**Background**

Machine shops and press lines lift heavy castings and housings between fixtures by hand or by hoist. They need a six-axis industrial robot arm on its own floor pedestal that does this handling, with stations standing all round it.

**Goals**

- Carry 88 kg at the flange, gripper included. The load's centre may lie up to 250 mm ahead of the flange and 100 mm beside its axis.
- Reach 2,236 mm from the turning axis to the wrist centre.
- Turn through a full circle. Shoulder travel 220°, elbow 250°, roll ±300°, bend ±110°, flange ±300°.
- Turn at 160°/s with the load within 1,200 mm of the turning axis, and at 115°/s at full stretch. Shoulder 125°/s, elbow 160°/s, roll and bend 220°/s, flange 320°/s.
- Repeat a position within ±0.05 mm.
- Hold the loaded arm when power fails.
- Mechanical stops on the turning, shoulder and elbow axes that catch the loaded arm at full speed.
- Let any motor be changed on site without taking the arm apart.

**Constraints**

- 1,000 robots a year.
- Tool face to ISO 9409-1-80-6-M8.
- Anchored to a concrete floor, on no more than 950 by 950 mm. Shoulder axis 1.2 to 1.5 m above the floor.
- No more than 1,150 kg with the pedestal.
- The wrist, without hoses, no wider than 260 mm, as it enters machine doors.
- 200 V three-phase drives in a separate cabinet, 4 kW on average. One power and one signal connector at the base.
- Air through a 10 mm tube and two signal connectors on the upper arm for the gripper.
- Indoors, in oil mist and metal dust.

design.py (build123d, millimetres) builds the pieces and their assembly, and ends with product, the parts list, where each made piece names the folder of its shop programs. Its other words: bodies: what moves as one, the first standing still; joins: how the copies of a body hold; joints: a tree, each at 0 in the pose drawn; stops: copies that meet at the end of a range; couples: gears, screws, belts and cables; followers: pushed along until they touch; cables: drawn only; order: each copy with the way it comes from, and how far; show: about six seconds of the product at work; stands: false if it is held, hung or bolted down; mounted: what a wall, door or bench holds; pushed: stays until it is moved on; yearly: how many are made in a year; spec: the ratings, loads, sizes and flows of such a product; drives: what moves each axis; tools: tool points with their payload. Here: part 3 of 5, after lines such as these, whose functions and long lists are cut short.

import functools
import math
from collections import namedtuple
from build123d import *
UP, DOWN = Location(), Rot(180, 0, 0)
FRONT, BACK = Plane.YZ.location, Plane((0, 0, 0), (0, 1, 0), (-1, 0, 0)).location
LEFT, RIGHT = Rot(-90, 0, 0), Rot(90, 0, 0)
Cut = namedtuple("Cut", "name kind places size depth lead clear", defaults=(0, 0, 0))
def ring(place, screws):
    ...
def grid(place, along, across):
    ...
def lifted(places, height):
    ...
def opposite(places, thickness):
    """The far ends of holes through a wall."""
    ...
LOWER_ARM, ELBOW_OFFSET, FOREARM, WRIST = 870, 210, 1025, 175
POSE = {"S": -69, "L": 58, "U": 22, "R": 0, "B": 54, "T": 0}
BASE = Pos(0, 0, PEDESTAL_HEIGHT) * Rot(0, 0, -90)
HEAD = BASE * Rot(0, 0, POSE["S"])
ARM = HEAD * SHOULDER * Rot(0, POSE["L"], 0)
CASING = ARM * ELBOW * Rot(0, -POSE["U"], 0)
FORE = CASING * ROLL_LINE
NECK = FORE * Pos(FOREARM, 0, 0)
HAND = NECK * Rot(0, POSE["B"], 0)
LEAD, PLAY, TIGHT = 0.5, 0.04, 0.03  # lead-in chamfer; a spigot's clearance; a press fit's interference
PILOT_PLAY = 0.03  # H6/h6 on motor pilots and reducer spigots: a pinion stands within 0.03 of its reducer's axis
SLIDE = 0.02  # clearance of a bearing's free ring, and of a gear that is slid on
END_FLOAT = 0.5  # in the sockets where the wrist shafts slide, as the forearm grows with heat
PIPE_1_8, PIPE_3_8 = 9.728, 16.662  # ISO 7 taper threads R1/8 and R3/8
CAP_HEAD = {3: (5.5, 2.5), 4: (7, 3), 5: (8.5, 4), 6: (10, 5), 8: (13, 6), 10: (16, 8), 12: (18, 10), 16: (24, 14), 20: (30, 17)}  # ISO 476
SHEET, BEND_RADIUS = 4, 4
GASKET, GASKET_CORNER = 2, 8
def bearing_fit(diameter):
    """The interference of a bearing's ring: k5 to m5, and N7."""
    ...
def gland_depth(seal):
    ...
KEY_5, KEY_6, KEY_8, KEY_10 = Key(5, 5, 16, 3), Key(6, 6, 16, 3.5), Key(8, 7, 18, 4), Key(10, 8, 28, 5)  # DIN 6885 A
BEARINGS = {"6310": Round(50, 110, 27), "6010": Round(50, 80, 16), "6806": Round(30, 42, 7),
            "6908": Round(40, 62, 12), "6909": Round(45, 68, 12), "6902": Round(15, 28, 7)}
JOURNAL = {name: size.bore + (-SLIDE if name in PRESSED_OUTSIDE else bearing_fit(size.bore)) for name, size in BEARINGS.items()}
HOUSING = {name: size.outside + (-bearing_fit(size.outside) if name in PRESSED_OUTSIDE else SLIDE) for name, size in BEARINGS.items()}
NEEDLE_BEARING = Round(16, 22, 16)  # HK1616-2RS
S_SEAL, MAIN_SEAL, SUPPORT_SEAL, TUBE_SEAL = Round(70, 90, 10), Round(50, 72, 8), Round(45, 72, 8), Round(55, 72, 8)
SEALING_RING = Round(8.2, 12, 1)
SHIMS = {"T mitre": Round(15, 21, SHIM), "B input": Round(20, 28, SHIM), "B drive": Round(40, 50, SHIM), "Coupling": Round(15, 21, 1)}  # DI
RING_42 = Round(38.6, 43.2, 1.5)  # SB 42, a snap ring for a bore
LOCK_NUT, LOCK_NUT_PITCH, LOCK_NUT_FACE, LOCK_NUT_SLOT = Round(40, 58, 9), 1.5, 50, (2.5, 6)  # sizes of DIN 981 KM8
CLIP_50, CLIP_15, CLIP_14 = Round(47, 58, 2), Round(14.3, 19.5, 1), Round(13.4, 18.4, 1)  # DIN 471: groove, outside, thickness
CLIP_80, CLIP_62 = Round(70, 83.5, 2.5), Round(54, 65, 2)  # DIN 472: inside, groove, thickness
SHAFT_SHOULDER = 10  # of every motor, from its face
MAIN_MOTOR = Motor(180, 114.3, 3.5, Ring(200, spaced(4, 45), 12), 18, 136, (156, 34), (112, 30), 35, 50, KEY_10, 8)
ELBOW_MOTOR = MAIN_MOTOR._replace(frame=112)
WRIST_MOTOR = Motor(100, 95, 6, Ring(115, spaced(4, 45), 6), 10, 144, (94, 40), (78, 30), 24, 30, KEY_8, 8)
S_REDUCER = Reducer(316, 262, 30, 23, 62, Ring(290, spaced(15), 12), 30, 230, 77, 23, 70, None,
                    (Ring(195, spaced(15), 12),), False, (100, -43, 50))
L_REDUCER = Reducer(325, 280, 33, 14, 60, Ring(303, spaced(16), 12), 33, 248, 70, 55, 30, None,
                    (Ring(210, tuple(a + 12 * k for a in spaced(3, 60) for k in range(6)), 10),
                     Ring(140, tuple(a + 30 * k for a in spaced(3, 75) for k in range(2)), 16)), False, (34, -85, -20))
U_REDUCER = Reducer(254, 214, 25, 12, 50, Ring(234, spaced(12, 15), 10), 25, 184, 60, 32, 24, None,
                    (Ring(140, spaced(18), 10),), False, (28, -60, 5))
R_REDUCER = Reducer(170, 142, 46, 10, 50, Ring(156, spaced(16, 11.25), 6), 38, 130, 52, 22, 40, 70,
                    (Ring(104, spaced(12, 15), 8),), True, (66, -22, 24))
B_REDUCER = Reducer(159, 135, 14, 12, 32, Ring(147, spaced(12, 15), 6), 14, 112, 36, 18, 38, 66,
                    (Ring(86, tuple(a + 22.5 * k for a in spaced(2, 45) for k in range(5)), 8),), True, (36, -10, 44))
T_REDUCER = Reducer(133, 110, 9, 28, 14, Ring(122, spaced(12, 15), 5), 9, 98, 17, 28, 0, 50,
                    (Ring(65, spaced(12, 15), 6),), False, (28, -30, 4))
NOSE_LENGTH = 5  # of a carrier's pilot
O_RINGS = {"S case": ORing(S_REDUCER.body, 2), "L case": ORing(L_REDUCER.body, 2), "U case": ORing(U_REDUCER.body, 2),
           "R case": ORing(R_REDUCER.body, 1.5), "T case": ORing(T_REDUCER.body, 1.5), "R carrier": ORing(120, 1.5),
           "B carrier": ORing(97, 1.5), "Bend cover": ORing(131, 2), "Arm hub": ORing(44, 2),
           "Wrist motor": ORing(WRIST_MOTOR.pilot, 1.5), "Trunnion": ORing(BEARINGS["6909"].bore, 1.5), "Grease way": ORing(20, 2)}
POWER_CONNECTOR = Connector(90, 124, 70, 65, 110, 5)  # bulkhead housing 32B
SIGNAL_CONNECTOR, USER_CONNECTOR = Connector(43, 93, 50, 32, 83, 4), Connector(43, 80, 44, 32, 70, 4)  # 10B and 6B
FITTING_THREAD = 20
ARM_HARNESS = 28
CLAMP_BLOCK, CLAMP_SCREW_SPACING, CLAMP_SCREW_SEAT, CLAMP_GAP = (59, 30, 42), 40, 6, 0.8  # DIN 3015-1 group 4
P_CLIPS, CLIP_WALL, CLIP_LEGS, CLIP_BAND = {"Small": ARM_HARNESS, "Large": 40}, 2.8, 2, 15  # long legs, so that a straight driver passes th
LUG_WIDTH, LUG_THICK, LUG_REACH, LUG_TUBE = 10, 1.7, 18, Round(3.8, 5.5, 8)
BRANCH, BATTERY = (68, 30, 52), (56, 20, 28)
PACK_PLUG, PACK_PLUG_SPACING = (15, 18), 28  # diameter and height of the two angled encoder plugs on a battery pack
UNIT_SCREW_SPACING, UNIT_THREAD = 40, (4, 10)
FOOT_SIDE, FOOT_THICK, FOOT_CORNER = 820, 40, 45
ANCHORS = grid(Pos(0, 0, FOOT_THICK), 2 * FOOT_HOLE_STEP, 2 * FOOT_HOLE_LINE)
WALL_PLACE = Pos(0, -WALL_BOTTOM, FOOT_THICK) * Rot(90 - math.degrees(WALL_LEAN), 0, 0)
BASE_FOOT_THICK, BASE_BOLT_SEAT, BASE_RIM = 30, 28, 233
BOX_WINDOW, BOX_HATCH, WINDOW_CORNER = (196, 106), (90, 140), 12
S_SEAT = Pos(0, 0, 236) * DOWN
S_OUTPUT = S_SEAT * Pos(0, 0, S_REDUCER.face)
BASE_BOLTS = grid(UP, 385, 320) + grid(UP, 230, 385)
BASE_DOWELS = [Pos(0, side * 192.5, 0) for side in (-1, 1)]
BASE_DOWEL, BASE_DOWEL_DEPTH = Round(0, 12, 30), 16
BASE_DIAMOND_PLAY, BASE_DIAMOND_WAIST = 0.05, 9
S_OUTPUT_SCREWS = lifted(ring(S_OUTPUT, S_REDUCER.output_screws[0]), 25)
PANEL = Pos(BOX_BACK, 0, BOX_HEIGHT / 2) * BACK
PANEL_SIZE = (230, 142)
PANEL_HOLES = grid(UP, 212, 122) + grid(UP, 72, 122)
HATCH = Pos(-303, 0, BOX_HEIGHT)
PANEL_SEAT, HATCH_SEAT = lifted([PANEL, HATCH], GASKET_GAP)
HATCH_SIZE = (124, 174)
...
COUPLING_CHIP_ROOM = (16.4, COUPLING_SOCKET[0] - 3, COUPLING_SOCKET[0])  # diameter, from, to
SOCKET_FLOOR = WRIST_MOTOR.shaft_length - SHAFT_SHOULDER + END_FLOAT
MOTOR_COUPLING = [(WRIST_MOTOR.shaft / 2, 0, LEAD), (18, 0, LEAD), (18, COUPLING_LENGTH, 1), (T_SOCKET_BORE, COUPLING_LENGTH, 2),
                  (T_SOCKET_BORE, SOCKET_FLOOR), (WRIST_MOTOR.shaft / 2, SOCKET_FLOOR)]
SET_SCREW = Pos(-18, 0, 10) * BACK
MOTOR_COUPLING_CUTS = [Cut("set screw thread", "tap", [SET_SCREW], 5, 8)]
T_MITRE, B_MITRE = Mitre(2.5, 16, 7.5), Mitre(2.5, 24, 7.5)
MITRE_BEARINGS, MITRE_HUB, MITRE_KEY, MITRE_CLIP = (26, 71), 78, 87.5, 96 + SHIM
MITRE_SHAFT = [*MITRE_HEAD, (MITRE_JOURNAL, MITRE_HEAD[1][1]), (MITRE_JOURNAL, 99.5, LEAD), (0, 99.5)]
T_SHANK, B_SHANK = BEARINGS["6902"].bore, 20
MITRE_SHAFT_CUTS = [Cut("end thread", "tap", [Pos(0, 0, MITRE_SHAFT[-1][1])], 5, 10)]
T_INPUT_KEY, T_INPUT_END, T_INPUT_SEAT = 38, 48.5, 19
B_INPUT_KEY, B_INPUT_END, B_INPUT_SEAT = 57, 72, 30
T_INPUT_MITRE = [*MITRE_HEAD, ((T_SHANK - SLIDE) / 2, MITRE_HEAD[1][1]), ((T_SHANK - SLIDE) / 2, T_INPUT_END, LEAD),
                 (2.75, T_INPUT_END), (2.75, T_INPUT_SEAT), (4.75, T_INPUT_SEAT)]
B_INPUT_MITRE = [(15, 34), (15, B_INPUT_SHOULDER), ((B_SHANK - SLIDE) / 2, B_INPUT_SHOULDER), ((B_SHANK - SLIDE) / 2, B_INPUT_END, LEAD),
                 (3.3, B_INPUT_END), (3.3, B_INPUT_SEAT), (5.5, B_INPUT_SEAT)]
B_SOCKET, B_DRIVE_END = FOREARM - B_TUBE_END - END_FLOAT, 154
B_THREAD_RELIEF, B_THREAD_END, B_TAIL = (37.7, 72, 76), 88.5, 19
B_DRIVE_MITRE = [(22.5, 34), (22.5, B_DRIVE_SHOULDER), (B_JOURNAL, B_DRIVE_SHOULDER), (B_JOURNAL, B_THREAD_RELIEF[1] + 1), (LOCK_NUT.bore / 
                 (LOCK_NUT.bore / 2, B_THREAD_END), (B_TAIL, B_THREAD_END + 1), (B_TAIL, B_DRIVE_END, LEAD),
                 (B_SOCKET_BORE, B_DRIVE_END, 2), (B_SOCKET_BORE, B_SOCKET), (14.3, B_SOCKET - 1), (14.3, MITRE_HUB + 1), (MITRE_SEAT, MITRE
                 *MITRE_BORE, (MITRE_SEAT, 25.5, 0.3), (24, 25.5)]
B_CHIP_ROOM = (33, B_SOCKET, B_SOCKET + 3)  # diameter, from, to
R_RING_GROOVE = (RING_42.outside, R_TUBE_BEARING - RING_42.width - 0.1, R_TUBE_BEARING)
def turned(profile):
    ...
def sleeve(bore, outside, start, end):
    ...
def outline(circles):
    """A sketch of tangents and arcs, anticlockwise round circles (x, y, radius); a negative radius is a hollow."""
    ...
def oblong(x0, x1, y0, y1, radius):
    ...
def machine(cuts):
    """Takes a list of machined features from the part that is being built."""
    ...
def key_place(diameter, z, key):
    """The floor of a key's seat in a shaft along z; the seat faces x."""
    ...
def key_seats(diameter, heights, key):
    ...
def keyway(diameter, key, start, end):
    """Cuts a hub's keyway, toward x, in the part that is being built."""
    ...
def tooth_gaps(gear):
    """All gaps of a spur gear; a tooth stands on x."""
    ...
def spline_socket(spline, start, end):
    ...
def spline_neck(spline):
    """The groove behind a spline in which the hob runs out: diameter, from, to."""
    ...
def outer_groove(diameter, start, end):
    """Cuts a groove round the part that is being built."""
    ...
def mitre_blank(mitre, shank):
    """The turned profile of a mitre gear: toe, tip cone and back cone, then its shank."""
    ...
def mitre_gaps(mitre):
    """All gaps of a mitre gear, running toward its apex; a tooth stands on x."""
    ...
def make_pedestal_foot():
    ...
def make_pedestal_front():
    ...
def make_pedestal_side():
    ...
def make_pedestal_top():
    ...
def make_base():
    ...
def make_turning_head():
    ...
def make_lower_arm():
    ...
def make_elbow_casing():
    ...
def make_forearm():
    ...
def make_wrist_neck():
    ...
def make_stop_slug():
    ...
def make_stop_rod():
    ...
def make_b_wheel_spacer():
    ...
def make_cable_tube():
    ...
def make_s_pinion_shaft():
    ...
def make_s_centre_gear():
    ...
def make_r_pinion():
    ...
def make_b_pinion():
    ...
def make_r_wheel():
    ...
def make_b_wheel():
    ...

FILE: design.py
def make_shaft_coupling():
    with BuildPart() as coupling:
        add(turned(COUPLING))
        keyway(T_SHANK, KEY_5, 0, KEY_5.length + 2)
        add(sleeve(0, *COUPLING_CHIP_ROOM), mode=Mode.SUBTRACT)
        add(spline_socket(T_SPLINE, *COUPLING_SOCKET), mode=Mode.SUBTRACT)
    return coupling.part


def make_motor_coupling():
    with BuildPart() as coupling:
        add(turned(MOTOR_COUPLING))
        keyway(WRIST_MOTOR.shaft, KEY_8, 0, SOCKET_FLOOR)
        add(spline_socket(T_SPLINE, SOCKET_FLOOR, COUPLING_LENGTH), mode=Mode.SUBTRACT)
        machine(MOTOR_COUPLING_CUTS)
    return coupling.part


def spline_tip(spline):
    return spline.module * (spline.teeth + 2) / 2


def tube_profile(size, body, journal, spline):
    """Wheel and bearing are pressed onto the rear journal, against the shoulder; the front end slides into the wrist."""
    tight, tip, neck = (size.outside + bearing_fit(size.outside)) / 2, spline_tip(spline), size.width - SLIDING_END
    return [(size.bore / 2, 0), (tight, 0, LEAD), (tight, journal), (body / 2, journal), (body / 2, neck - SEAL_LEAD), (tip, neck), (tip, size.width, 2),
            (size.bore / 2, size.width)]

def b_tube_profile():
    return tube_profile(B_TUBE, B_TUBE_BODY, R_TUBE_START + R_TUBE_BEARING + BEARINGS["6806"].width - B_TUBE_START, B_SPLINE)


def t_shaft_profile():
    """Both ends are alike, and float in their couplings."""
    end = [(0, 0), (spline_tip(T_SPLINE), 0, 2), (spline_tip(T_SPLINE), SLIDING_END), (T_SHAFT.outside / 2, SLIDING_END + SEAL_LEAD)]
    return end + [(radius, T_SHAFT.width - z, *lead) for radius, z, *lead in reversed(end)]


def r_tube_profile():
    """The roll tube holds the bend tube's rear bearing in its mouth, which is relieved so that the wheel's press fit does not close it."""
    seat, depth, relief = HOUSING["6806"] / 2, R_TUBE_BEARING + BEARINGS["6806"].width, R_TUBE.outside / 2 - LEAD
    outside = tube_profile(R_TUBE, R_TUBE_BODY, R_BEARING_END - R_TUBE_START, R_SPLINE)
    return [(seat, 0, 0.3), (relief, 0, 0.3), (relief, R_TUBE_RELIEF), (JOURNAL["6010"] / 2, R_TUBE_RELIEF + 1), *outside[2:], (R_TUBE.bore / 2, depth), (seat, depth)]


def splined_shaft(profile, splines, seats=()):
    with BuildPart() as shaft:
        add(turned(profile))
        for spline in splines:
            outer_groove(*spline_neck(spline))
            add(tooth_gaps(spline), mode=Mode.SUBTRACT)
        machine(seats)
    return shaft.part


def make_r_drive_tube():
    with BuildPart() as tube:
        add(splined_shaft(r_tube_profile(), [R_SPLINE], key_seats(R_TUBE.outside, [R_TUBE_KEY], KEY_6)))
        add(sleeve(0, *R_RING_GROOVE), mode=Mode.SUBTRACT)
    return tube.part


def make_b_drive_tube():
    return splined_shaft(b_tube_profile(), [B_SPLINE], key_seats(B_TUBE.outside, [B_TUBE_KEY], KEY_6) + B_TUBE_CUTS)


def make_t_drive_shaft():
    return splined_shaft(t_shaft_profile(), [T_SPLINE, T_FRONT_SPLINE])


def mitre_gear(mitre, shank, seats=()):
    with BuildPart() as gear:
        add(turned(mitre_blank(mitre, shank)))
        add(mitre_gaps(mitre), mode=Mode.SUBTRACT)
        machine(seats)
    return gear.part


def make_t_mitre_shaft():
    with BuildPart() as shaft:
        add(mitre_gear(T_MITRE, MITRE_SHAFT, key_seats(T_SHANK, [MITRE_KEY], KEY_5) + MITRE_SHAFT_CUTS))
        add(sleeve(CLIP_15.bore, CLIP_15.outside, MITRE_CLIP, MITRE_CLIP + CLIP_15.width + 0.1), mode=Mode.SUBTRACT)
    return shaft.part


def make_t_input_mitre():
    return mitre_gear(T_MITRE, T_INPUT_MITRE, key_seats(T_SHANK, [T_INPUT_KEY], KEY_5))


def make_b_input_mitre():
    return mitre_gear(B_MITRE, B_INPUT_MITRE, key_seats(B_SHANK, [B_INPUT_KEY], KEY_6))


def make_b_drive_mitre():
    with BuildPart() as gear:
        add(mitre_gear(B_MITRE, B_DRIVE_MITRE))
        outer_groove(*B_THREAD_RELIEF)
        add(sleeve(0, *B_CHIP_ROOM), mode=Mode.SUBTRACT)
        add(spline_socket(B_SPLINE, B_CHIP_ROOM[2], B_DRIVE_END), mode=Mode.SUBTRACT)
    return gear.part


# ================================================================ sheet metal, the hose post and the board
def connector_holes(connectors):
    return [hole for place, size in connectors for hole in grid(place, size.across, size.along)]


def connector_windows(connectors):
    """Cuts their windows in the sketch that is being built."""
    for place, size in connectors:
        add(place * Pos(0, 0, -SHEET) * outline(oblong(4 - size.width / 2, size.width / 2 - 4, 16 - size.length / 2, size.length / 2 - 16, 3)), mode=Mode.SUBTRACT)


PANEL_CUTS = [Cut("connector threads", "tap", connector_holes([(place, size)]), size.thread, SHEET + 2) for place, size in PANEL_CONNECTORS]
BASE_COVER_CUTS = [Cut("board screw holes", "drill", opposite([BOARD * hole for hole in BOARD_HOLES], STANDOFF + SHEET), 3.4, SHEET + 1)]
SERVICE_CUTS = [Cut("connector threads", "tap", connector_holes(USER_CONNECTORS), 4, SHEET + 2)]
POST_CUTS = [Cut("end threads", "tap", [DOWN, Pos(0, 0, POST_LENGTH)], 8, 18)]


def make_connector_panel():
    with BuildPart() as panel:
        with BuildSketch():
            RectangleRounded(*PANEL_SIZE, 6)
            with Locations(*PANEL_HOLES):
                Circle(3.3, mode=Mode.SUBTRACT)
            connector_windows(PANEL_CONNECTORS)
            with Locations(*lifted([PANEL_AIR], -SHEET)):
                Circle(FITTING_THREAD / 2 + 0.25, mode=Mode.SUBTRACT)
        extrude(amount=SHEET)
        machine(PANEL_CUTS)
    return panel.part


def make_base_cover():
    with BuildPart() as cover:
        with BuildSketch():
            RectangleRounded(*HATCH_SIZE, 8)
            with Locations(*HATCH_HOLES):
                Circle(2.25, mode=Mode.SUBTRACT)
        extrude(amount=SHEET)
        machine(BASE_COVER_CUTS)
    return cover.part


def gasket(size, window, holes, hole):
    with BuildPart() as part:
        with BuildSketch():
            RectangleRounded(*size, GASKET_CORNER)
            RectangleRounded(*window, WINDOW_CORNER, mode=Mode.SUBTRACT)
            with Locations(*holes):
                Circle(hole / 2, mode=Mode.SUBTRACT)
        extrude(amount=GASKET)
    return part.part


def make_panel_gasket():
    return gasket(*PANEL_GASKET)


def make_hatch_gasket():
    return gasket(*HATCH_GASKET)


def round_plate(diameter, screws):
    with BuildPart() as plate:
        with BuildSketch():
            Circle(diameter / 2)
            with Locations(*ring(UP, screws)):
                Circle(screws.thread / 2 + 0.25, mode=Mode.SUBTRACT)
        extrude(amount=SHEET)
    return plate.part


def make_arm_cover():
    with BuildPart() as cover:
        add(round_plate(ARM_COVER_DIAMETER, ARM_COVER_SCREWS))
        with Locations(*ring(Pos(0, 0, SHEET), ARM_COVER_SCREWS)):
            CounterSinkHole(2.25, 4.5, counter_sink_angle=90)
    return cover.part


def make_harness_plate():
    """One of the two halves that close a window."""
    with BuildPart() as plate:
        add(round_plate(HARNESS_PLATE_DIAMETER, HARNESS_PLATE_SCREWS))
        Hole(SLIT_GROMMET.outside / 2)
        split(bisect_by=Plane.YZ.offset(HARNESS_PLATE_GAP / 2))
    return plate.part


def sheet_angle(heel, foot, height, width, corner):
    """Its foot runs toward x from the heel, where its leg stands."""
    with BuildPart() as angle:
        with BuildSketch(Plane.XZ):
            with Locations((heel, 0)):
                RectangleRounded(2 * foot, 2 * height, BEND_RADIUS + SHEET, align=Align.MIN)
                offset(amount=-SHEET, mode=Mode.SUBTRACT)
                Rectangle(foot, height, align=Align.MIN, mode=Mode.INTERSECT)
        extrude(amount=width / 2, both=True)
        fillet(angle.edges().filter_by(Axis.X).group_by(Axis.Z)[-1], corner)
    return angle.part


def make_harness_bracket():
    with BuildPart() as bracket:
        add(sheet_angle(BRACKET_HEEL, BRACKET_FOOT, BRACKET_HEIGHT, BRACKET_WIDTH, BRACKET_CORNER))
        with Locations(*ring(UP, HARNESS_PLATE_SCREWS)):
            Hole(HARNESS_PLATE_SCREWS.thread / 2 + 0.25)
        machine(BRACKET_CUTS)
    return bracket.part


def cover_units(rows):
    """Where the harness branch and the battery packs hang inside a junction cover."""
    return [Pos(42, y, COVER_DEPTH - SHEET) * DOWN for y in rows]


def unit_holes(places):
    return [place * Pos(side * UNIT_SCREW_SPACING / 2, 0, 0) for place in places for side in (-1, 1)]


HEAD_UNITS, ELBOW_UNITS = cover_units((-66, -22)), cover_units((-28, 16, 44))


def junction_cover(length, holes, units):
    """A guard over sealed units: its foot is screwed to the casting, and the driver reaches the screws through its face."""
    with BuildPart() as cover:
        with BuildSketch(Plane.XZ):
            RectangleRounded(2 * COVER_WIDTH, COVER_DEPTH, BEND_RADIUS + SHEET, align=Align.MIN)
            offset(amount=-SHEET, mode=Mode.SUBTRACT)
            Rectangle(COVER_WIDTH, COVER_DEPTH, align=Align.MIN, mode=Mode.INTERSECT)
            with Locations((COVER_FOOT, 0)):
                Rectangle(COVER_WIDTH, SHEET, align=Align.MIN, mode=Mode.SUBTRACT)
        extrude(amount=length / 2, both=True)
        with Locations(*holes):
            Cylinder(3.3, 3 * SHEET, mode=Mode.SUBTRACT)
        with Locations(*lifted(holes, COVER_DEPTH)):
            Cylinder(5.5, 3 * SHEET, mode=Mode.SUBTRACT)
        with Locations(*unit_holes(units)):
            Cylinder(2.25, 3 * SHEET, mode=Mode.SUBTRACT)
    return cover.part


def make_head_junction_cover():
    return junction_cover(HEAD_COVER_LENGTH, HEAD_COVER_HOLES, HEAD_UNITS)


def make_elbow_junction_cover():
    return junction_cover(ELBOW_COVER_LENGTH, ELBOW_COVER_HOLES, ELBOW_UNITS)


def make_service_plate():
    with BuildPart() as plate:
        with BuildSketch():
            add(outline(SERVICE_OUTLINE))
            with Locations(*SERVICE_HOLES):
                Circle(3.3, mode=Mode.SUBTRACT)
            connector_windows(USER_CONNECTORS)
            with Locations(*lifted([LAMP, AIR_OUTLET], -SHEET)):
                Circle(FITTING_THREAD / 2 + 0.25, mode=Mode.SUBTRACT)
        extrude(amount=SHEET)
        machine(SERVICE_CUTS)
    return plate.part


def make_hose_guide():
    with BuildPart() as guide:
        add(sheet_angle(POST_SIDE / 2 - GUIDE_FOOT, GUIDE_FOOT, GUIDE_HEIGHT, GUIDE_WIDTH, GUIDE_CORNER))
        Cylinder(4.5, 3 * SHEET, mode=Mode.SUBTRACT)
        with Locations(Pos(0, 0, GUIDE_EYE_HEIGHT) * FRONT):
            Cylinder(GROMMET.outside / 2, 2 * GUIDE_FOOT, mode=Mode.SUBTRACT)
    return guide.part


def make_post_foot():
    with BuildPart() as foot:
        with BuildSketch():
            RectangleRounded(*POST_FOOT[:2], 4)
            with Locations(*POST_FOOT_HOLES):
                Circle(3.3, mode=Mode.SUBTRACT)
        extrude(amount=POST_FOOT[2])
        with Locations(DOWN):
            CounterSinkHole(4.5, 9, counter_sink_angle=90)
    return foot.part


def make_hose_post():
    with BuildPart() as post:
        with BuildSketch():
            RectangleRounded(POST_SIDE, POST_SIDE, 1.5)
        extrude(amount=POST_LENGTH)
        machine(POST_CUTS)
    return post.part


def make_supply_board():
    with BuildPart() as board:
        with BuildSketch():
            Rectangle(*BOARD_SIZE)
            with Locations(*BOARD_HOLES):
                Circle(1.6, mode=Mode.SUBTRACT)
        extrude(amount=BOARD_THICK)
    return board.part


# ================================================================ bought parts
@functools.cache
def cap_screw(thread, length):
    head, socket = CAP_HEAD[thread]
    with BuildPart() as screw:
        add(turned([(0, -length), (thread / 2, -length, 0.5), (thread / 2, 0), (head / 2, 0), (head / 2, thread, thread / 10), (0, thread)]))
        with BuildSketch(Plane.XY.offset(thread)):
            RegularPolygon(socket / 2, 6, major_radius=False)
        extrude(amount=-0.55 * thread, mode=Mode.SUBTRACT)
    return screw.part


def countersunk_screw(thread, length):
    head = 1.12 * thread
    return turned([(0, -length), (thread / 2, -length, 0.5), (thread / 2, thread / 2 - head), (head, 0), (0, 0)])


def hexagon(across, start, end):
    with BuildPart() as part:
        with BuildSketch(Plane.XY.offset(start)):
            RegularPolygon(across / 2, 6, major_radius=False)
        extrude(amount=end - start)
    return part.part


def floor_anchor():
    """A wedge anchor's stud, washer and nut."""
    with BuildPart() as anchor:  # its 120 mm in the floor are left off
        add(turned([(0, -FOOT_THICK), (10, -FOOT_THICK), (10, 0), (18.5, 0), (18.5, 3), (10, 3), (10, 30, 1.5), (0, 30)]))
        add(hexagon(30, 3, 19))
    return anchor.part


def standoff():
    with BuildPart() as part:
        add(hexagon(5.5, 0, STANDOFF))
        Hole(1.5)
    return part.part


def dowel(diameter, length):
    return turned([(0, 0), (diameter / 2, 0, LEAD), (diameter / 2, length, LEAD), (0, length)])


def diamond_pin(size, play, waist):
    """Its round shank lies under z = 0; the head is relieved along x."""
    shank, head, length = (size.outside + DIAMOND_TIGHT) / 2, (size.outside - play) / 2, size.width / 2
    side = [(DIAMOND_LAND / 2, head), (waist / 2, 0), (DIAMOND_LAND / 2, -head)]
    with BuildPart() as pin:
        add(turned([(0, -length), (shank, -length, LEAD), (shank, 0), (head, 0), (head, length, LEAD), (0, length)]))
        with BuildSketch():
            Polygon((2 * head, -head), (2 * head, head), *side, align=None)
            mirror(about=Plane.YZ)
        extrude(amount=length, mode=Mode.SUBTRACT)
    return pin.part


def taper_plug(thread, length, socket):
    with BuildPart() as plug:
        add(turned([(0, -length), (thread / 2, -length, 0.6), (thread / 2, 0), (0, 0)]))
        add(hexagon(socket, -length / 2, 0), mode=Mode.SUBTRACT)
    return plug.part


@functools.cache
def parallel_key(key):
    with BuildPart() as part:
        with BuildSketch():
            SlotOverall(key.length, key.width)
        extrude(amount=key.height)
    return part.part


def circlip(size):
    with BuildPart() as clip:
        with BuildSketch():
            Circle(size.outside / 2)
            Circle(size.bore / 2, mode=Mode.SUBTRACT)
            with Locations((-size.outside / 2, 0)):
                Rectangle(size.outside / 2, 2, mode=Mode.SUBTRACT)
        extrude(amount=size.width)
    return clip.part


def lip_seal(size):
    """DIN 3760 type A; its open side faces the grease at +z."""
    shaft, room, width = size.bore / 2, (size.outside - size.bore) / 2, size.width
    shell = [(0.93, 0), (1, 0.1), (1, 0.9), (0.93, 1), (0.76, 1), (0.72, 0.95), (0.72, 0.28)]
    lip = [(0.3, 0.28), (0.25, 0.42), (0.36, 0.6), (0.36, 0.88), (0.23, 0.95), (0, 0.72), (0.205, 0.28), (0.22, 0)]
    return turned([(shaft + a * room, b * width) for a, b in shell] + [(shaft + a * width, b * width) for a, b in lip])


def bearing_rings(name):
    """Inner ring with its row of balls, and outer ring."""
    bore, outside, width = BEARINGS[name]
    inner, outer = bore / 2 + 0.16 * (outside - bore), outside / 2 - 0.16 * (outside - bore)
    race = outer + 0.05 * (outside - bore)
    return (turned([(bore / 2, 0, 0.3), (inner, 0), (inner, 0.3 * width), (race, 0.3 * width), (race, 0.7 * width), (inner, 0.7 * width),
                    (inner, width), (bore / 2, width, 0.3)]),
            turned([(outer, 0), (outside / 2, 0, 0.3), (outside / 2, width, 0.3), (outer, width), (outer, 0.7 * width + 0.02),
                    (race + 0.02, 0.7 * width + 0.02), (race + 0.02, 0.3 * width - 0.02), (outer, 0.3 * width - 0.02)]))


def motor_key_height(motor):
    return SHAFT_SHOULDER + 1 + motor.key.length / 2


def servo_motor(motor):
    """Frame, stator, rotor, brake and encoder. The mounting face is z = 0, the shaft points to +z, the sockets to +y."""
    side, back, pilot = motor.square, -motor.frame, (motor.pilot - PILOT_PLAY) / 2
    stator, magnets, journal = 0.84 * side, 0.5 * side, motor.shaft + 7
    start, end = back + 12, -motor.flange - 6
    with BuildPart() as frame:
        with BuildSketch():
            RectangleRounded(side, side, 11)
            with Locations(*ring(UP, motor.screws)):
                Circle(0.55 * motor.screws.thread, mode=Mode.SUBTRACT)
        extrude(amount=-motor.flange)
        with BuildSketch(Plane.XY.offset(-motor.flange)):
            Rectangle(side - 2, side - 2)
            with Locations(*grid(UP, side, side)):
                RectangleRounded(0.4 * side, 0.4 * side, 0.08 * side, mode=Mode.SUBTRACT)
            with PolarLocations(side / 2, 2), GridLocations(0, 0.1 * side, 1, 5):
                Rectangle(0.07 * side, 0.04 * side, mode=Mode.SUBTRACT)  # cooling ribs
        extrude(amount=back + motor.flange)
        add(turned([(0, 0), (pilot, 0), (pilot, motor.pilot_length, LEAD), (0, motor.pilot_length)]))
        with Locations(Pos(0, side / 2 + 3, back + 26) * LEFT):
            Box(44, 44, 10)
            Cylinder(17, 26, align=(Align.CENTER, Align.CENTER, Align.MIN))  # keyed, angled power and brake plug
        add(sleeve(0, stator, start, end), mode=Mode.SUBTRACT)
        Hole(journal / 2 + PLAY / 2)
    coils = turned([(magnets / 2 + 6, start + 2, 2), (stator / 2 - 5, start + 2, 2), (stator / 2 - 5, start + 12), (stator / 2, start + 12),
                    (stator / 2, end - 12), (stator / 2 - 5, end - 12), (stator / 2 - 5, end - 2, 2), (magnets / 2 + 6, end - 2, 2),
                    (magnets / 2 + 6, end - 12), (magnets / 2 + 0.8, end - 12), (magnets / 2 + 0.8, start + 12), (magnets / 2 + 6, start + 12)])
    (brake_size, brake_length), (cap_size, cap_length) = motor.brake, motor.encoder
    cap, tip, thread = back - brake_length, motor.shaft_length, motor.end_thread
    rotor = turned([(0, cap - 8), (0.3 * cap_size, cap - 8), (0.3 * cap_size, cap - 6), (7, cap - 6),  # code disc
                    (7, back - 9), (0.38 * brake_size, back - 9), (0.38 * brake_size, back - 4), (journal / 2, back - 4),  # brake disc
                    (journal / 2, start + 0.05), (journal / 2 + 4, start + 0.05), (journal / 2 + 4, start + 12), (magnets / 2, start + 12),
                    (magnets / 2, end - 12), (journal / 2 + 4, end - 12), (journal / 2 + 4, end - 0.05), (journal / 2, end - 0.05),
                    (journal / 2, SHAFT_SHOULDER), (motor.shaft / 2, SHAFT_SHOULDER), (motor.shaft / 2, tip, LEAD),
                    (thread / 2, tip), (thread / 2, tip - 2.5 * thread), (0, tip - 2.5 * thread)])
    with BuildPart() as shaft:
        add(rotor)
        machine(key_seats(motor.shaft, [motor_key_height(motor)], motor.key))
    brake = turned([(8, cap), (brake_size / 2, cap, 4), (brake_size / 2, back), (journal / 2 + 1, back), (journal / 2 + 1, back - 3.8),
                    (0.4 * brake_size, back - 3.8), (0.4 * brake_size, back - 9.2), (8, back - 9.2)])
    with BuildPart() as encoder:
        add(turned([(0, cap - cap_length), (cap_size / 2 - 2, cap - cap_length, 5), (cap_size / 2, cap), (cap_size / 2 - 5, cap),
                    (cap_size / 2 - 5, cap - 9), (0, cap - 9)]))
        with Locations(Pos(0, cap_size / 2 + 2, cap - 17) * LEFT):
            Cylinder(9, 20)  # keyed encoder plug
        with Locations((0, 0, cap - cap_length)), PolarLocations(cap_size / 2 - 13, 4, 45):
            Cylinder(3.5, 5)  # heads of the cap's screws
    return frame.part, coils, shaft.part, brake, encoder.part


def reducer_case(unit):
    """The pin ring; the carrier runs in its two main bearings."""
    bore, body = unit.output / 2 + PLAY, (unit.body - PILOT_PLAY) / 2
    with BuildPart() as case:
        add(turned([(bore, -unit.spigot), (body, -unit.spigot, LEAD), (body, 0), (unit.outside / 2, 0), (unit.outside / 2, unit.flange, LEAD),
                    (body, unit.flange), (body, unit.front, LEAD), (bore, unit.front), (bore, unit.front - 5), (bore + 2, unit.front - 5),
                    (bore + 2, 2), (bore, 2)]))
        seats, thread = ring(Pos(0, 0, unit.grip), unit.case_screws), unit.case_screws.thread
        machine([Cut("screw holes", "spot", seats, 1.1 * thread, unit.grip)])
        if unit.grip < unit.flange:
            machine([Cut("counterbores", "spot", seats, CAP_HEAD[thread][0] + 1, clear=unit.flange)])
    return case.part


def reducer_carrier(unit):
    """The output carrier with its crankshafts and cycloid discs."""
    radius, (seat, start, end) = unit.output / 2 - PLAY / 2, unit.input
    tip = unit.face + NOSE_LENGTH
    nose = [(unit.nose / 2 - PLAY / 2, unit.face), (unit.nose / 2 - PLAY / 2, tip, LEAD), (0, tip)] if unit.nose else [(0, unit.face)]
    back = radius if unit.nose else radius - 8
    with BuildPart() as carrier:  # drawn solid, though the grease flows through it
        add(turned([(0, -unit.rear), (back, -unit.rear, 1), (radius, 1 - unit.spigot / 2), (radius, 2 + PLAY), (radius + 2, 2 + PLAY),
                    (radius + 2, unit.front - 5 - PLAY), (radius, unit.front - 5 - PLAY), (radius, unit.face, LEAD), *nose]))
        add(sleeve(0, seat + 2 * PLAY, start, end + PLAY), mode=Mode.SUBTRACT)
        if unit in (L_REDUCER, U_REDUCER):
            add(sleeve(0, MAIN_SEAL.bore + 4, start, start + INPUT_SCREW_SEAT), mode=Mode.SUBTRACT)  # room for the input gear's hub
        else:
            add(sleeve(0, seat + 4 + 2 * PLAY, -6 - PLAY, PLAY), mode=Mode.SUBTRACT)  # the input's own bearing
        if unit.bore and unit is not B_REDUCER:
            Hole(unit.bore / 2)
        if unit is S_REDUCER:
            with Locations(S_GREASE_HOLE):
                Hole(GREASE_WAY / 2)
        for screws in unit.output_screws:
            size, depth = (screws.thread + 1, unit.face + unit.rear) if unit.through else (screws.thread, 2 * screws.thread)
            machine([Cut("screw holes", "spot", ring(Pos(0, 0, unit.face), screws), size, depth)])
    return carrier.part


def input_sleeve(unit, bore):
    seat, start, end = unit.input
    return turned([(bore / 2, start), (seat / 2 - PLAY / 2, start, LEAD), (seat / 2 - PLAY / 2, -6), (seat / 2 + 2, -6), (seat / 2 + 2, 0),
                   (seat / 2 - PLAY / 2, 0), (seat / 2 - PLAY / 2, end), (bore / 2, end)])


S_INPUT_THREADS = ring(Pos(0, 0, S_REDUCER.input[1]) * DOWN, CENTRE_GEAR_SCREWS)


def s_reducer_input():
    with BuildPart() as part:
        add(input_sleeve(S_REDUCER, 74))
        machine([Cut("threads", "spot", S_INPUT_THREADS, 6, 12)])
    return part.part


def keyed_input(unit, shaft, key, mouth, floor, *screw):
    start, end = sorted((mouth, floor.position.Z))
    with BuildPart() as part:
        add(input_sleeve(unit, 0))
        add(sleeve(0, shaft, start, end), mode=Mode.SUBTRACT)
        keyway(shaft, key, start, end)
        machine([Cut("thread", "spot", [floor], *screw)])
    return part.part


def r_reducer_input():
    """Splined for the roll tube; the funnel beyond the spline leads the bend tube to its own socket."""
    start, floor, guide = R_REDUCER.input[1], R_TUBE_END + END_FLOAT - R_SEAT_X, B_TUBE_BODY / 2 + 1
    with BuildPart() as part:
        add(input_sleeve(R_REDUCER, 2 * guide))
        add(turned([(0, start), (R_SOCKET_BORE + 2, start), (R_SOCKET_BORE, start + 2), (R_SOCKET_BORE, floor), (guide + 3, floor), (guide, floor + 6), (0, floor + 6)]),
            mode=Mode.SUBTRACT)
        add(spline_socket(R_SPLINE, start, floor), mode=Mode.SUBTRACT)
    return part.part


INPUT_SCREW_SEAT = 50


def input_gear(unit):
    """The reducer's input pinion, which sits on the motor's shaft; its teeth are not drawn."""
    pinion, start, end = unit.input
    hub, bore = MAIN_SEAL.bore / 2, MAIN_MOTOR.shaft / 2
    with BuildPart() as gear:
        add(turned([(bore, start, LEAD), (hub, start, 1), (hub, start + 47, 1), (pinion / 2, start + 47), (pinion / 2, end, LEAD), (7, end),
                    (7, start + INPUT_SCREW_SEAT), (4.5, start + INPUT_SCREW_SEAT), (4.5, start + 42), (bore, start + 42)]))
        keyway(MAIN_MOTOR.shaft, KEY_10, start, start + 32)
    return gear.part


def plug_housing(size):
    """A bulkhead socket with its latched, keyed hood."""
    width, length, height = size[:3]
    with BuildPart() as housing:
        with BuildSketch():
            RectangleRounded(width, length, 4)
            with Locations(*connector_holes([(UP, size)])):
                Circle(size.thread / 2 + 0.25, mode=Mode.SUBTRACT)
        extrude(amount=4)
        with BuildSketch():
            RectangleRounded(width - 2, size.along - 2 * size.thread - 2, 5)
        extrude(amount=height)
        fillet(housing.faces().sort_by(Axis.Z)[-1].edges(), 4)
        with Locations((0, 0, 16)):
            Box(width + 4, length - 30, 6)  # latch
        with Locations(Pos(0, 0, 0.66 * height) * LEFT):
            Cylinder(height / 4, length / 2 + 4, align=(Align.CENTER, Align.CENTER, Align.MIN))  # gland
    return housing.part


def screwed_block(size):
    with BuildPart() as block:
        Box(*size, align=(Align.CENTER, Align.CENTER, Align.MIN))
        fillet(block.edges().filter_by(Axis.X), 3)
        machine([Cut("threads", "spot", [place * DOWN for place in unit_holes([UP])], *UNIT_THREAD)])
    return block.part


def battery_pack():
    size, height = PACK_PLUG
    with BuildPart() as pack:
        add(screwed_block(BATTERY))
        with Locations((0, 0, BATTERY[2])), GridLocations(PACK_PLUG_SPACING, 0, 2, 1):
            add(turned([(0, 0), (size / 2, 0), (size / 2, 7), (size / 2 - 1.5, 7), (size / 2 - 1.5, height, 1), (0, height)]))
    return pack.part


def panel_fitting(head):
    """A fitting that its nut clamps in a panel."""
    return turned([(head[-1][0], -SHEET - 6), (FITTING_THREAD / 2, -SHEET - 6, LEAD), (FITTING_THREAD / 2, 0), *head])


def panel_nut():
    with BuildPart() as nut:
        add(hexagon(24, 0, 5))
        Hole(FITTING_THREAD / 2)
    return nut.part


def stop_pad():
    size, height, stud = STOP_PAD
    return turned([(0, -stud), (STOP_PAD_THREAD / 2, -stud, LEAD), (STOP_PAD_THREAD / 2, 0), (size / 2, 0), (size / 2, height, 3), (0, height)])


def o_ring(name):
    """It lies in a gland whose mouth is z = 0."""
    seal = O_RINGS[name]
    with BuildPart() as part, Locations((0, 0, -gland_depth(seal) / 2)):
        Torus((seal.bore + seal.cord) / 2, seal.cord / 2)
    return part.part


def clip_eye(name):
    """The middle of a P-clip's loop, from its screw; the bundle runs along y."""
    return Pos(-P_CLIPS[name] / 2 - 8.5, 0, P_CLIPS[name] / 2 + CLIP_WALL)


def p_clip(name):
    eye, radius = clip_eye(name).position, P_CLIPS[name] / 2
    with BuildPart() as clip:
        with BuildSketch(Plane.XZ):
            with Locations((eye.X, 0)):
                Rectangle(CLIP_BAND / 2 - eye.X, CLIP_LEGS, align=Align.MIN)
            with Locations((eye.X, eye.Z)):
                Circle(radius + CLIP_WALL)
                Circle(radius, mode=Mode.SUBTRACT)
        extrude(amount=CLIP_BAND / 2, both=True)
        Hole(3.2)
    return clip.part


def ring_terminal():
    bore, tube, barrel = LUG_TUBE
    with BuildPart() as lug:
        with BuildSketch():
            Circle(LUG_WIDTH / 2)
            with Locations((LUG_WIDTH / 4, 0)):
                Rectangle(LUG_WIDTH / 2 + 0.2, LUG_WIDTH)
            Circle(3.2, mode=Mode.SUBTRACT)
        extrude(amount=LUG_THICK)
        for x, width, height, corner in ((LUG_WIDTH / 2, LUG_WIDTH, LUG_THICK, 0.2 * LUG_THICK), (LUG_REACH - barrel, tube, tube, tube / 2 - 0.02)):
            with BuildSketch(Plane.YZ.offset(x)), Locations((0, height / 2)):
                RectangleRounded(width, height, corner)
        loft()
        add(Pos(0, 0, tube / 2) * FRONT * sleeve(bore, tube, LUG_REACH - barrel, LUG_REACH))
        with Locations((LUG_REACH - barrel + 1.3, 0, tube)):
            Cylinder(0.8, tube, mode=Mode.SUBTRACT)  # to see that the wire is home
    return lug.part


def sealing_ring():
    with BuildPart() as part:
        add(sleeve(*SEALING_RING[:2], 0, SEALING_RING.width))
        chamfer(part.edges().filter_by(GeomType.CIRCLE), 0.1)
    return part.part


def shim(name):
    bore, outside, thickness = SHIMS[name]
    return sleeve(bore + 0.1, outside, 0, thickness)


def set_screw():
    with BuildPart() as screw:
        add(turned([(0, -6), (2.5, -6, 0.6), (2.5, 0), (0, 0)]))
        add(hexagon(2.5, -2.3, 0), mode=Mode.SUBTRACT)
    return screw.part


def grommet(size):
    """Its coned lip is pushed through the sheet."""
    bore, groove, lip = size.bore / 2, size.outside / 2, (size.width - SHEET) / 2
    return turned([(bore, -lip, 1), (groove, -lip), (groove + 3, -0.5), (groove + 3, 0), (groove, 0), (groove, SHEET), (groove + 4, SHEET),
                   (groove + 4, SHEET + lip, 1), (bore, SHEET + lip, 1)])


def slit_grommet():
    with BuildPart() as part:
        add(grommet(SLIT_GROMMET))
        Box(SLIT_GROMMET.outside, 0.2, 2 * SLIT_GROMMET.width, align=(Align.MIN, Align.CENTER, Align.CENTER), mode=Mode.SUBTRACT)
    return part.part


def clamp_half():
    """The bundle runs along y; the screws draw the two halves onto it."""
    length, width, height = CLAMP_BLOCK
    with BuildPart() as half:
        with BuildSketch(Plane.XY.offset(CLAMP_GAP / 2)):
            RectangleRounded(length, width, 4)
        extrude(amount=(height - CLAMP_GAP) / 2)
        add(LEFT * turned([(0, -width / 2), *[(ARM_HARNESS / 2 + flare, side * (width / 2 - 1 + flare)) for side, flare in ((-1, 1), (-1, 0), (1, 0), (1, 1))], (0, width / 2)]),
            mode=Mode.SUBTRACT)
        with Locations(*lifted(CLAMP_HOLES, height / 2)):
            CounterBoreHole(3.3, 6, CLAMP_SCREW_SEAT)
    return half.part


def stop_buffer():
    bore, outside, length = STOP_BUFFER
    return turned([(bore / 2, 0, LEAD), (outside / 2, 0, 1), (outside / 2, length, 1), (bore / 2, length, LEAD)])


def lock_nut():
    bore, outside, width = LOCK_NUT
    with BuildPart() as nut:
        add(turned([(bore / 2, 0), (LOCK_NUT_FACE / 2, 0), (outside / 2, 2.3), (outside / 2, width, LEAD), (bore / 2, width)]))
        with PolarLocations(outside / 2, 4):
            Box(2 * LOCK_NUT_SLOT[0], LOCK_NUT_SLOT[1], 2 * width, mode=Mode.SUBTRACT)
    return nut.part

def needle_bearing():
    """The drawn cup with its two seals, and the caged needles."""
    bore, outside, width = NEEDLE_BEARING
    lip, race, seal = (bore + PLAY) / 2, outside / 2 - 1, 2.5
    cup = turned([(lip, 0), (outside / 2, 0, LEAD), (outside / 2, width, LEAD), (lip, width), (lip, width - seal), (race, width - seal), (race, seal), (lip, seal)])
    return cup, sleeve(2 * lip, 2 * race - SLIDE, seal + 0.1, width - seal - 0.1)


# ================================================================ where the drive trains stand, with their teeth in mesh
S_CENTRE = HEAD * Rot(0, 0, 180 / S_WHEEL.teeth)
S_ROTOR, L_ROTOR, U_ROTOR = HEAD * S_MOTOR, HEAD * L_MOTOR, CASING * U_MOTOR
WHEEL_TURN = 180 / B_MITRE.teeth
T_TURN = POSE["B"] - 180 / T_MITRE.teeth
R_ROTOR, B_ROTOR = (FORE * motor * Rot(0, 0, angle + (angle - WHEEL_TURN) * WRIST_WHEEL_TEETH / WRIST_PINION_TEETH)
                    for motor, angle in ((R_MOTOR, R_MOTOR_ANGLE), (B_MOTOR, B_MOTOR_ANGLE)))
TUBES, T_LINE = FORE * FRONT * Rot(0, 0, WHEEL_TURN), FORE * FRONT * Rot(0, 0, T_TURN)
T_ROTOR = T_LINE * Pos(0, 0, T_BOSS)
T_COUPLING = T_ROTOR * Pos(0, 0, SHAFT_SHOULDER)
B_DRIVE, T_DRIVE = TUBES * Pos(0, 0, FOREARM) * DOWN, T_LINE * Pos(0, 0, FOREARM) * DOWN
SHAFT_COUPLING = T_DRIVE * Pos(0, 0, MITRE_HUB + SHIMS["Coupling"].width)
T_MITRES = [T_DRIVE, HAND * CROSS, HAND * LAY]
T_INPUT_TURN = Rot(0, 0, 180 / T_MITRE.teeth)
T_INPUT = HAND * Pos(LAY_X, 0, 0) * FRONT * T_INPUT_TURN
TOOL_FLANGE = HAND * T_SEAT * Pos(0, 0, T_REDUCER.face)
POST = FORE * POST_PAD * Pos(0, 0, POST_FOOT[2])
GUIDES = [POST * Pos(0, 0, POST_LENGTH) * Rot(0, 0, 90), FORE * GUIDE_PAD * Rot(0, 0, 180)]
CLIP_PLACES = [BASE * TRUNK_CLIP, HEAD * HEAD_CLIP, CASING * CASING_CLIP, HAND * WRIST_CLIP]
EARTH_PLACES = [BASE * BASE_EARTH, HEAD * HEAD_EARTH, ARM * ARM_EARTH, CASING * CASING_EARTH]
GUIDE_EYES = [guide * Pos(POST_SIDE / 2 - GUIDE_FOOT, 0, GUIDE_EYE_HEIGHT) * FRONT for guide in GUIDES]

if __name__ == "__main__":
    def at(frame, places, piece):
        return [frame * place * piece for place in places]

    def case_screws(seat, unit):
        return ring(seat * Pos(0, 0, unit.grip), unit.case_screws)

    def carrier_screws(seat, unit):
        return ring(seat * Pos(0, 0, -unit.rear) * DOWN, unit.output_screws[0])

    def motor_screws(places, motor):
        return [hole for place in places for hole in opposite(ring(place, motor.screws), motor.flange)]

    def holes_of(places, screws, height):
        return [hole for place in lifted(places, height) for hole in ring(place, screws)]

    main_motor, elbow_motor, wrist_motor = servo_motor(MAIN_MOTOR), servo_motor(ELBOW_MOTOR), servo_motor(WRIST_MOTOR)
    rings = {name: bearing_rings(name) for name in BEARINGS}
    s_motor, l_motor, u_motor = HEAD * S_MOTOR, HEAD * L_MOTOR, CASING * U_MOTOR
    r_motor, b_motor, t_motor = FORE * R_MOTOR, FORE * B_MOTOR, FORE * T_MOTOR
    main_rotors, wrist_rotors = [S_ROTOR, L_ROTOR, U_ROTOR], [R_ROTOR, B_ROTOR, T_ROTOR]
    s_bearing = S_ROTOR * Pos(0, 0, S_BEARING_DEPTH - BEARINGS["6310"].width)
    b_bearings = [B_DRIVE * Pos(0, 0, B_BEARING_START + k * BEARINGS["6908"].width) for k in range(2)]
    mitre_bearings = [shaft * Pos(0, 0, z) for shaft in T_MITRES for z in MITRE_BEARINGS]
    r_tube, b_tube, t_shaft = TUBES * Pos(0, 0, R_TUBE_START), TUBES * Pos(0, 0, B_TUBE_START), T_LINE * Pos(0, 0, T_SHAFT_START)
    tube_bearing = r_tube * Pos(0, 0, R_TUBE_BEARING)
    needle_seat, (needle_cup, needles) = b_tube * Pos(0, 0, B_TUBE.width - NEEDLE_DEPTH) * DOWN, needle_bearing()
    brackets = [ARM * place for place in lifted(HARNESS_PLATES, SHEET)]
    clamp_holes = [bracket * CLAMP * hole for bracket in brackets for hole in CLAMP_HOLES]
    panel, hatch, service = BASE * PANEL_SEAT, BASE * HATCH_SEAT, CASING * SERVICE_PLATE
    head_units = [HEAD * HEAD_COVER * place for place in HEAD_UNITS]
    elbow_units = [CASING * ELBOW_COVER * place for place in ELBOW_UNITS]
    fittings = [panel * PANEL_AIR, service * AIR_OUTLET, service * LAMP]
    gear_screws = lifted(lifted(main_rotors[:1], S_SCREW_SEAT) + lifted(main_rotors[1:], SHAFT_SHOULDER + INPUT_SCREW_SEAT), SEALING_RING.width)
    large_plug, small_plug = taper_plug(PIPE_3_8, 10, 8), taper_plug(PIPE_1_8, 8, 5)
    r_screws, b_screws = carrier_screws(FORE * R_SEAT, R_REDUCER), carrier_screws(NECK * B_SEAT, B_REDUCER)

    assembly = Compound(children=[
        Location() * make_pedestal_foot(),  # Pedestal foot-1
        *at(UP, [Rot(0, 0, a) * WALL_PLACE for a in (90, 270)], make_pedestal_side()),  # Pedestal side
        *at(UP, [Rot(0, 0, a) * WALL_PLACE for a in (0, 180)], make_pedestal_front()),  # Pedestal front
        BASE * make_pedestal_top(),  # Pedestal top-1
        *at(UP, ANCHORS, floor_anchor()),  # Floor anchor
        BASE * BASE_DOWELS[0] * Pos(0, 0, -BASE_DOWEL_DEPTH) * dowel(BASE_DOWEL.outside, BASE_DOWEL.width),  # Base dowel-1
        BASE * BASE_DOWELS[1] * Rot(0, 0, 90) * diamond_pin(BASE_DOWEL, BASE_DIAMOND_PLAY, BASE_DIAMOND_WAIST),  # Base diamond pin-1
        BASE * make_base(),  # Base-1
        *at(BASE, lifted(BASE_BOLTS, BASE_BOLT_SEAT), sleeve(21, 37, 0, 3)),  # Base washer
        *at(BASE, lifted(BASE_BOLTS, BASE_BOLT_SEAT + 3), cap_screw(20, 60)),  # Base bolt
        BASE * S_STOP * make_stop_slug(),  # Stop slug-1
        BASE * STOP_ROD_ENDS[0] * make_stop_rod(),  # Stop rod-1
        *at(BASE, lifted(STOP_ROD_ENDS, STOP_SLOT[1] / 2 - STOP_BUFFER.width), stop_buffer()),  # Stop buffer
        *at(BASE, lifted(STOP_ROD_ENDS, STOP_ROD_GRIP / 2), circlip(CLIP_14)),  # Stop rod circlip
        BASE * HATCH * make_hatch_gasket(),  # Hatch gasket-1
        hatch * make_base_cover(),  # Base cover-1
        *at(hatch, lifted(HATCH_HOLES, SHEET), cap_screw(4, 12)),  # Base cover screw
        BASE * PANEL * make_panel_gasket(),  # Panel gasket-1
        panel * make_connector_panel(),  # Connector panel-1
        *at(panel, lifted(PANEL_HOLES, SHEET), cap_screw(6, 16)),  # Panel screw
        panel * PANEL_CONNECTORS[0][0] * plug_housing(POWER_CONNECTOR),  # Power connector-1
        panel * PANEL_CONNECTORS[1][0] * plug_housing(SIGNAL_CONNECTOR),  # Signal connector-1
        *at(panel, lifted(PANEL_CUTS[0].places, 4), cap_screw(5, 8)),  # Power connector screw
        *at(panel, lifted(PANEL_CUTS[1].places, 4), cap_screw(4, 8)),  # Main connector screw
        hatch * BOARD * make_supply_board(),  # Supply board-1
        *at(hatch * BOARD, lifted(BOARD_HOLES, -STANDOFF), standoff()),  # Board standoff
        *at(hatch * BOARD, opposite(BOARD_HOLES, STANDOFF + SHEET) + lifted(BOARD_HOLES, BOARD_THICK), cap_screw(3, 8)),  # Board screw
        *at(UP, fittings[:2], panel_fitting([(13, 0), (13, 8, 1), (9, 8), (9, 24, 1), (5, 24), (5, 10), (4, 10)])),  # Air fitting
        fittings[2] * panel_fitting([(24, 0), (24, 12), (20, 20), (10, 24), (0, 24)]),  # Servo lamp-1
        *at(UP, opposite(fittings, SHEET), panel_nut()),  # Panel nut

        HEAD * S_SEAT * reducer_case(S_REDUCER),  # S reducer case-1
        BASE * S_SEAT * reducer_carrier(S_REDUCER),  # S reducer carrier-1
        S_CENTRE * S_SEAT * s_reducer_input(),  # S reducer input-1
        *at(BASE, S_OUTPUT_SCREWS, cap_screw(12, 45)),  # S carrier screw
        *at(HEAD, case_screws(S_SEAT, S_REDUCER), cap_screw(12, 50)),  # S case screw
        BASE * S_OUTPUT * DOWN * make_cable_tube(),  # Cable tube-1
        HEAD * Pos(0, 0, TUBE_SEAL_HEIGHT + S_SEAL.width) * DOWN * lip_seal(S_SEAL),  # Head seal-1
        S_CENTRE * CENTRE_GEAR * make_s_centre_gear(),  # S centre gear-1
        *at(S_CENTRE * CENTRE_GEAR, S_WHEEL_CUTS[0].places, cap_screw(6, 20)),  # Centre gear screw
        S_ROTOR * make_s_pinion_shaft(),  # S pinion shaft-1
        S_ROTOR * Pos(0, 0, S_SEAL_DEPTH - S_SEAL.width) * lip_seal(S_SEAL),  # Head seal-2
        s_bearing * rings["6310"][0],  # Bearing 6310 inner-1
        s_bearing * rings["6310"][1],  # Bearing 6310 outer-1
        S_ROTOR * Pos(0, 0, S_CLIP_AT) * circlip(CLIP_50),  # Pinion circlip-1
        *at(UP, lifted(gear_screws, -SEALING_RING.width), sealing_ring()),  # Sealing ring
        gear_screws[0] * cap_screw(8, 80),  # Pinion shaft screw-1
        HEAD * make_turning_head(),  # Turning head-1
        *at(HEAD, STOP_PADS, stop_pad()),  # Stop pad
        HEAD * STOP_SCREW * cap_screw(20, 40),  # Stop screw-1
        *at(HEAD, MARK_SCREWS, cap_screw(6, 10)),  # Mark screw
        *at(HEAD, HEAD_PLUGS, large_plug),  # Large grease plug
        *at(UP, [s_motor, l_motor], main_motor[0]),  # Main motor frame
        *at(UP, [s_motor, l_motor], main_motor[1]),  # Main motor stator
        *at(UP, main_rotors[:2], main_motor[2]),  # Main motor rotor
        *at(UP, [s_motor, l_motor], main_motor[3]),  # Main motor brake
        *at(UP, [s_motor, l_motor], main_motor[4]),  # Main motor encoder
        *at(UP, motor_screws([s_motor, l_motor, u_motor], MAIN_MOTOR), cap_screw(12, 35)),  # Main motor screw
        *at(UP, [rotor * key_place(MAIN_MOTOR.shaft, motor_key_height(MAIN_MOTOR), KEY_10) for rotor in main_rotors], parallel_key(KEY_10)),  # Main motor key

        HEAD * L_SEAT * reducer_case(L_REDUCER),  # L reducer case-1
        ARM * L_OUTPUT * Pos(0, 0, -L_REDUCER.face) * reducer_carrier(L_REDUCER),  # L reducer carrier-1
        L_ROTOR * Pos(0, 0, SHAFT_SHOULDER - L_REDUCER.input[1]) * input_gear(L_REDUCER),  # L reducer input-1
        U_ROTOR * Pos(0, 0, SHAFT_SHOULDER - U_REDUCER.input[1]) * input_gear(U_REDUCER),  # U reducer input-1
        *at(UP, gear_screws[1:], cap_screw(8, 25)),  # Input gear screw
        *at(UP, lifted(main_rotors[1:], 22 - MAIN_SEAL.width), lip_seal(MAIN_SEAL)),  # Main motor seal
        *at(HEAD, case_screws(L_SEAT, L_REDUCER), cap_screw(12, 55)),  # L case screw
        ARM * make_lower_arm(),  # Lower arm-1
        *at(ARM, L_OUTPUT_SCREWS[0], cap_screw(10, 40)),  # L outer screw
        *at(ARM, L_OUTPUT_SCREWS[1], cap_screw(16, 45)),  # L inner screw
        *at(ARM, ARM_PLUGS, large_plug),  # Large grease plug
        BASE * BASE_PLUG * large_plug,  # Large grease plug-5
        ARM * ARM_COVER * make_arm_cover(),  # Arm cover-1
        *at(ARM, holes_of([ARM_COVER], ARM_COVER_SCREWS, SHEET), countersunk_screw(4, 10)),  # Arm cover screw
        *at(ARM, HALF_PLATES, make_harness_plate()),  # Harness plate
        *at(ARM, HARNESS_PLATES, slit_grommet()),  # Slit grommet
        *at(ARM, holes_of(HALF_PLATES[2:], HARNESS_PLATE_SCREWS, SHEET), cap_screw(5, 12)),  # Harness plate screw
        *at(UP, brackets, make_harness_bracket()),  # Harness bracket
        *at(UP, holes_of(brackets, HARNESS_PLATE_SCREWS, SHEET), cap_screw(5, 16)),  # Harness bracket screw
        *at(UP, [bracket * CLAMP * way for way in (DOWN, UP) for bracket in brackets], clamp_half()),  # Harness clamp half
        *at(UP, lifted(clamp_holes, BRACKET_HEEL - CLAMP_SCREW_SEAT), cap_screw(6, 40)),  # Harness clamp screw

        CASING * U_SEAT * reducer_case(U_REDUCER),  # U reducer case-1
        ARM * U_OUTPUT * Pos(0, 0, -U_REDUCER.face) * reducer_carrier(U_REDUCER),  # U reducer carrier-1
        *at(ARM, U_OUTPUT_SCREWS, cap_screw(10, 40)),  # U carrier screw
        *at(CASING, case_screws(U_SEAT, U_REDUCER), cap_screw(10, 45)),  # U case screw
        CASING * make_elbow_casing(),  # Elbow casing-1
        *at(CASING, CASING_SCREWS, cap_screw(6, 10)),  # Mark screw
        ARM * ARM_SCREW * cap_screw(6, 10),  # Mark screw-6
        u_motor * elbow_motor[0],  # Elbow motor frame-1
        u_motor * elbow_motor[1],  # Elbow motor stator-1
        U_ROTOR * elbow_motor[2],  # Elbow motor rotor-1
        u_motor * elbow_motor[3],  # Elbow motor brake-1
        u_motor * elbow_motor[4],  # Elbow motor encoder-1
        *at(UP, [r_motor, b_motor, t_motor], wrist_motor[0]),  # Wrist motor frame
        *at(UP, [r_motor, b_motor, t_motor], wrist_motor[1]),  # Wrist motor stator
        *at(UP, wrist_rotors, wrist_motor[2]),  # Wrist motor rotor
        *at(UP, [r_motor, b_motor, t_motor], wrist_motor[3]),  # Wrist motor brake
        *at(UP, [r_motor, b_motor, t_motor], wrist_motor[4]),  # Wrist motor encoder
        *at(UP, motor_screws([r_motor, b_motor, t_motor], WRIST_MOTOR), cap_screw(6, 20)),  # Wrist motor screw
        *at(UP, [rotor * key_place(WRIST_MOTOR.shaft, motor_key_height(WRIST_MOTOR), KEY_8) for rotor in wrist_rotors], parallel_key(KEY_8)),  # Wrist motor key
        *at(CASING, WRIST_MOTOR_FACES, o_ring("Wrist motor")),  # Wrist motor O-ring
        R_ROTOR * make_r_pinion(),  # R pinion-1
        B_ROTOR * make_b_pinion(),  # B pinion-1
        *at(UP, lifted(wrist_rotors[:2], PINION_SCREW_SEAT), cap_screw(8, 20)),  # Pinion screw

        HEAD * HEAD_COVER * make_head_junction_cover(),  # Head junction cover-1
        CASING * ELBOW_COVER * make_elbow_junction_cover(),  # Elbow junction cover-1
        *at(HEAD * HEAD_COVER, lifted(HEAD_COVER_HOLES, SHEET), cap_screw(6, 12)),  # Junction cover screw
        *at(CASING * ELBOW_COVER, lifted(ELBOW_COVER_HOLES, SHEET), cap_screw(6, 12)),  # Junction cover screw
        *at(UP, [head_units[0], elbow_units[0]], screwed_block(BRANCH)),  # Harness branch
        *at(UP, head_units[1:] + elbow_units[1:], battery_pack()),  # Battery pack
        *at(UP, opposite(unit_holes(head_units + elbow_units), SHEET), cap_screw(4, 12)),  # Junction unit screw
        service * make_service_plate(),  # Service plate-1
        *at(CASING * SERVICE_SEAT, SERVICE_HOLES, sleeve(*SPACER[:2], 0, SPACER.width)),  # Service plate spacer
        *at(service, lifted(SERVICE_HOLES, SHEET), cap_screw(6, 40)),  # Service plate screw
        *at(service, [place for place, _ in USER_CONNECTORS], plug_housing(USER_CONNECTOR)),  # User connector
        *at(service, lifted(connector_holes(USER_CONNECTORS), 4), cap_screw(4, 8)),  # User connector screw

        FORE * make_forearm(),  # Forearm-1
        *at(FORE, U_STOP_PADS, stop_pad()),  # Stop pad
        *at(CASING, CASE_SCREW_HEADS, cap_screw(10, 45)),  # Forearm screw
        FORE * CASE_DOWELS[0] * Pos(0, 0, -CASE_DOWEL.width / 2) * dowel(CASE_DOWEL.outside, CASE_DOWEL.width),  # Forearm dowel-1
        FORE * DIAMOND_PIN * diamond_pin(CASE_DOWEL, DIAMOND_PLAY, DIAMOND_WAIST),  # Forearm diamond pin-1
        *at(FORE, [CASE_INLET, R_INLET], small_plug),  # Small grease plug
        FORE * CASE_OUTLET * large_plug,  # Large grease plug-6
        *at(FORE, lifted(TUBE_SEAL_SEATS, -TUBE_SEAL_DEPTH), lip_seal(TUBE_SEAL)),  # Roll tube seal
        FORE * POST_PAD * make_post_foot(),  # Post foot-1
        *at(POST, POST_FOOT_HOLES, cap_screw(6, 20)),  # Post foot screw
        POST * make_hose_post(),  # Hose post-1
        FORE * POST_PAD * DOWN * countersunk_screw(8, 20),  # Post screw-1
        *at(UP, GUIDES, make_hose_guide()),  # Hose guide
        *at(UP, GUIDE_EYES, grommet(GROMMET)),  # Grommet
        *at(UP, lifted(GUIDES, SHEET), cap_screw(8, 16)),  # Hose guide screw
        r_tube * make_r_drive_tube(),  # R drive tube-1
        r_tube * make_r_wheel(),  # R wheel-1
        r_tube * key_place(R_TUBE.outside, R_TUBE_KEY, KEY_6) * parallel_key(KEY_6),  # R tube key-1
        TUBES * Pos(0, 0, R_BEARING_X) * rings["6010"][0],  # Bearing 6010 inner-1
        TUBES * Pos(0, 0, R_BEARING_X) * rings["6010"][1],  # Bearing 6010 outer-1
        FORE * Pos(R_BEARING_X, 0, 0) * BACK * circlip(CLIP_80),  # Forearm circlip-1
        b_tube * make_b_drive_tube(),  # B drive tube-1
        b_tube * make_b_wheel(),  # B wheel-1
        b_tube * Pos(0, 0, B_WHEEL_HUB) * make_b_wheel_spacer(),  # B wheel spacer-1
        b_tube * key_place(B_TUBE.outside, B_TUBE_KEY, KEY_6) * parallel_key(KEY_6),  # B tube key-1
        tube_bearing * rings["6806"][0],  # Bearing 6806 inner-1
        tube_bearing * rings["6806"][1],  # Bearing 6806 outer-1
        tube_bearing * DOWN * circlip(RING_42),  # Tube snap ring-1
        t_shaft * make_t_drive_shaft(),  # T drive shaft-1
        needle_seat * needle_cup,  # Needle bearing cup-1
        needle_seat * needles,  # Needle bearing needles-1
        T_COUPLING * make_motor_coupling(),  # Motor coupling-1
        T_COUPLING * SET_SCREW * set_screw(),  # Set screw-1
        T_DRIVE * Pos(0, 0, MITRE_HUB) * shim("Coupling"),  # Coupling shim-1
        SHAFT_COUPLING * make_shaft_coupling(),  # Shaft coupling-1
        SHAFT_COUPLING * Pos(0, 0, COUPLING_WEB[1]) * cap_screw(5, 12),  # Coupling screw-1
        FORE * R_SEAT * reducer_case(R_REDUCER),  # R reducer case-1
        FORE * R_SEAT * reducer_carrier(R_REDUCER),  # R reducer carrier-1
        TUBES * Pos(0, 0, R_SEAT_X) * r_reducer_input(),  # R reducer input-1
        *at(FORE, case_screws(R_SEAT, R_REDUCER), cap_screw(6, 50)),  # R case screw
        *at(UP, r_screws, cap_screw(8, 90)),  # R carrier screw

        NECK * make_wrist_neck(),  # Wrist neck-1
        NECK * NECK_PLUG * small_plug,  # Small grease plug-3
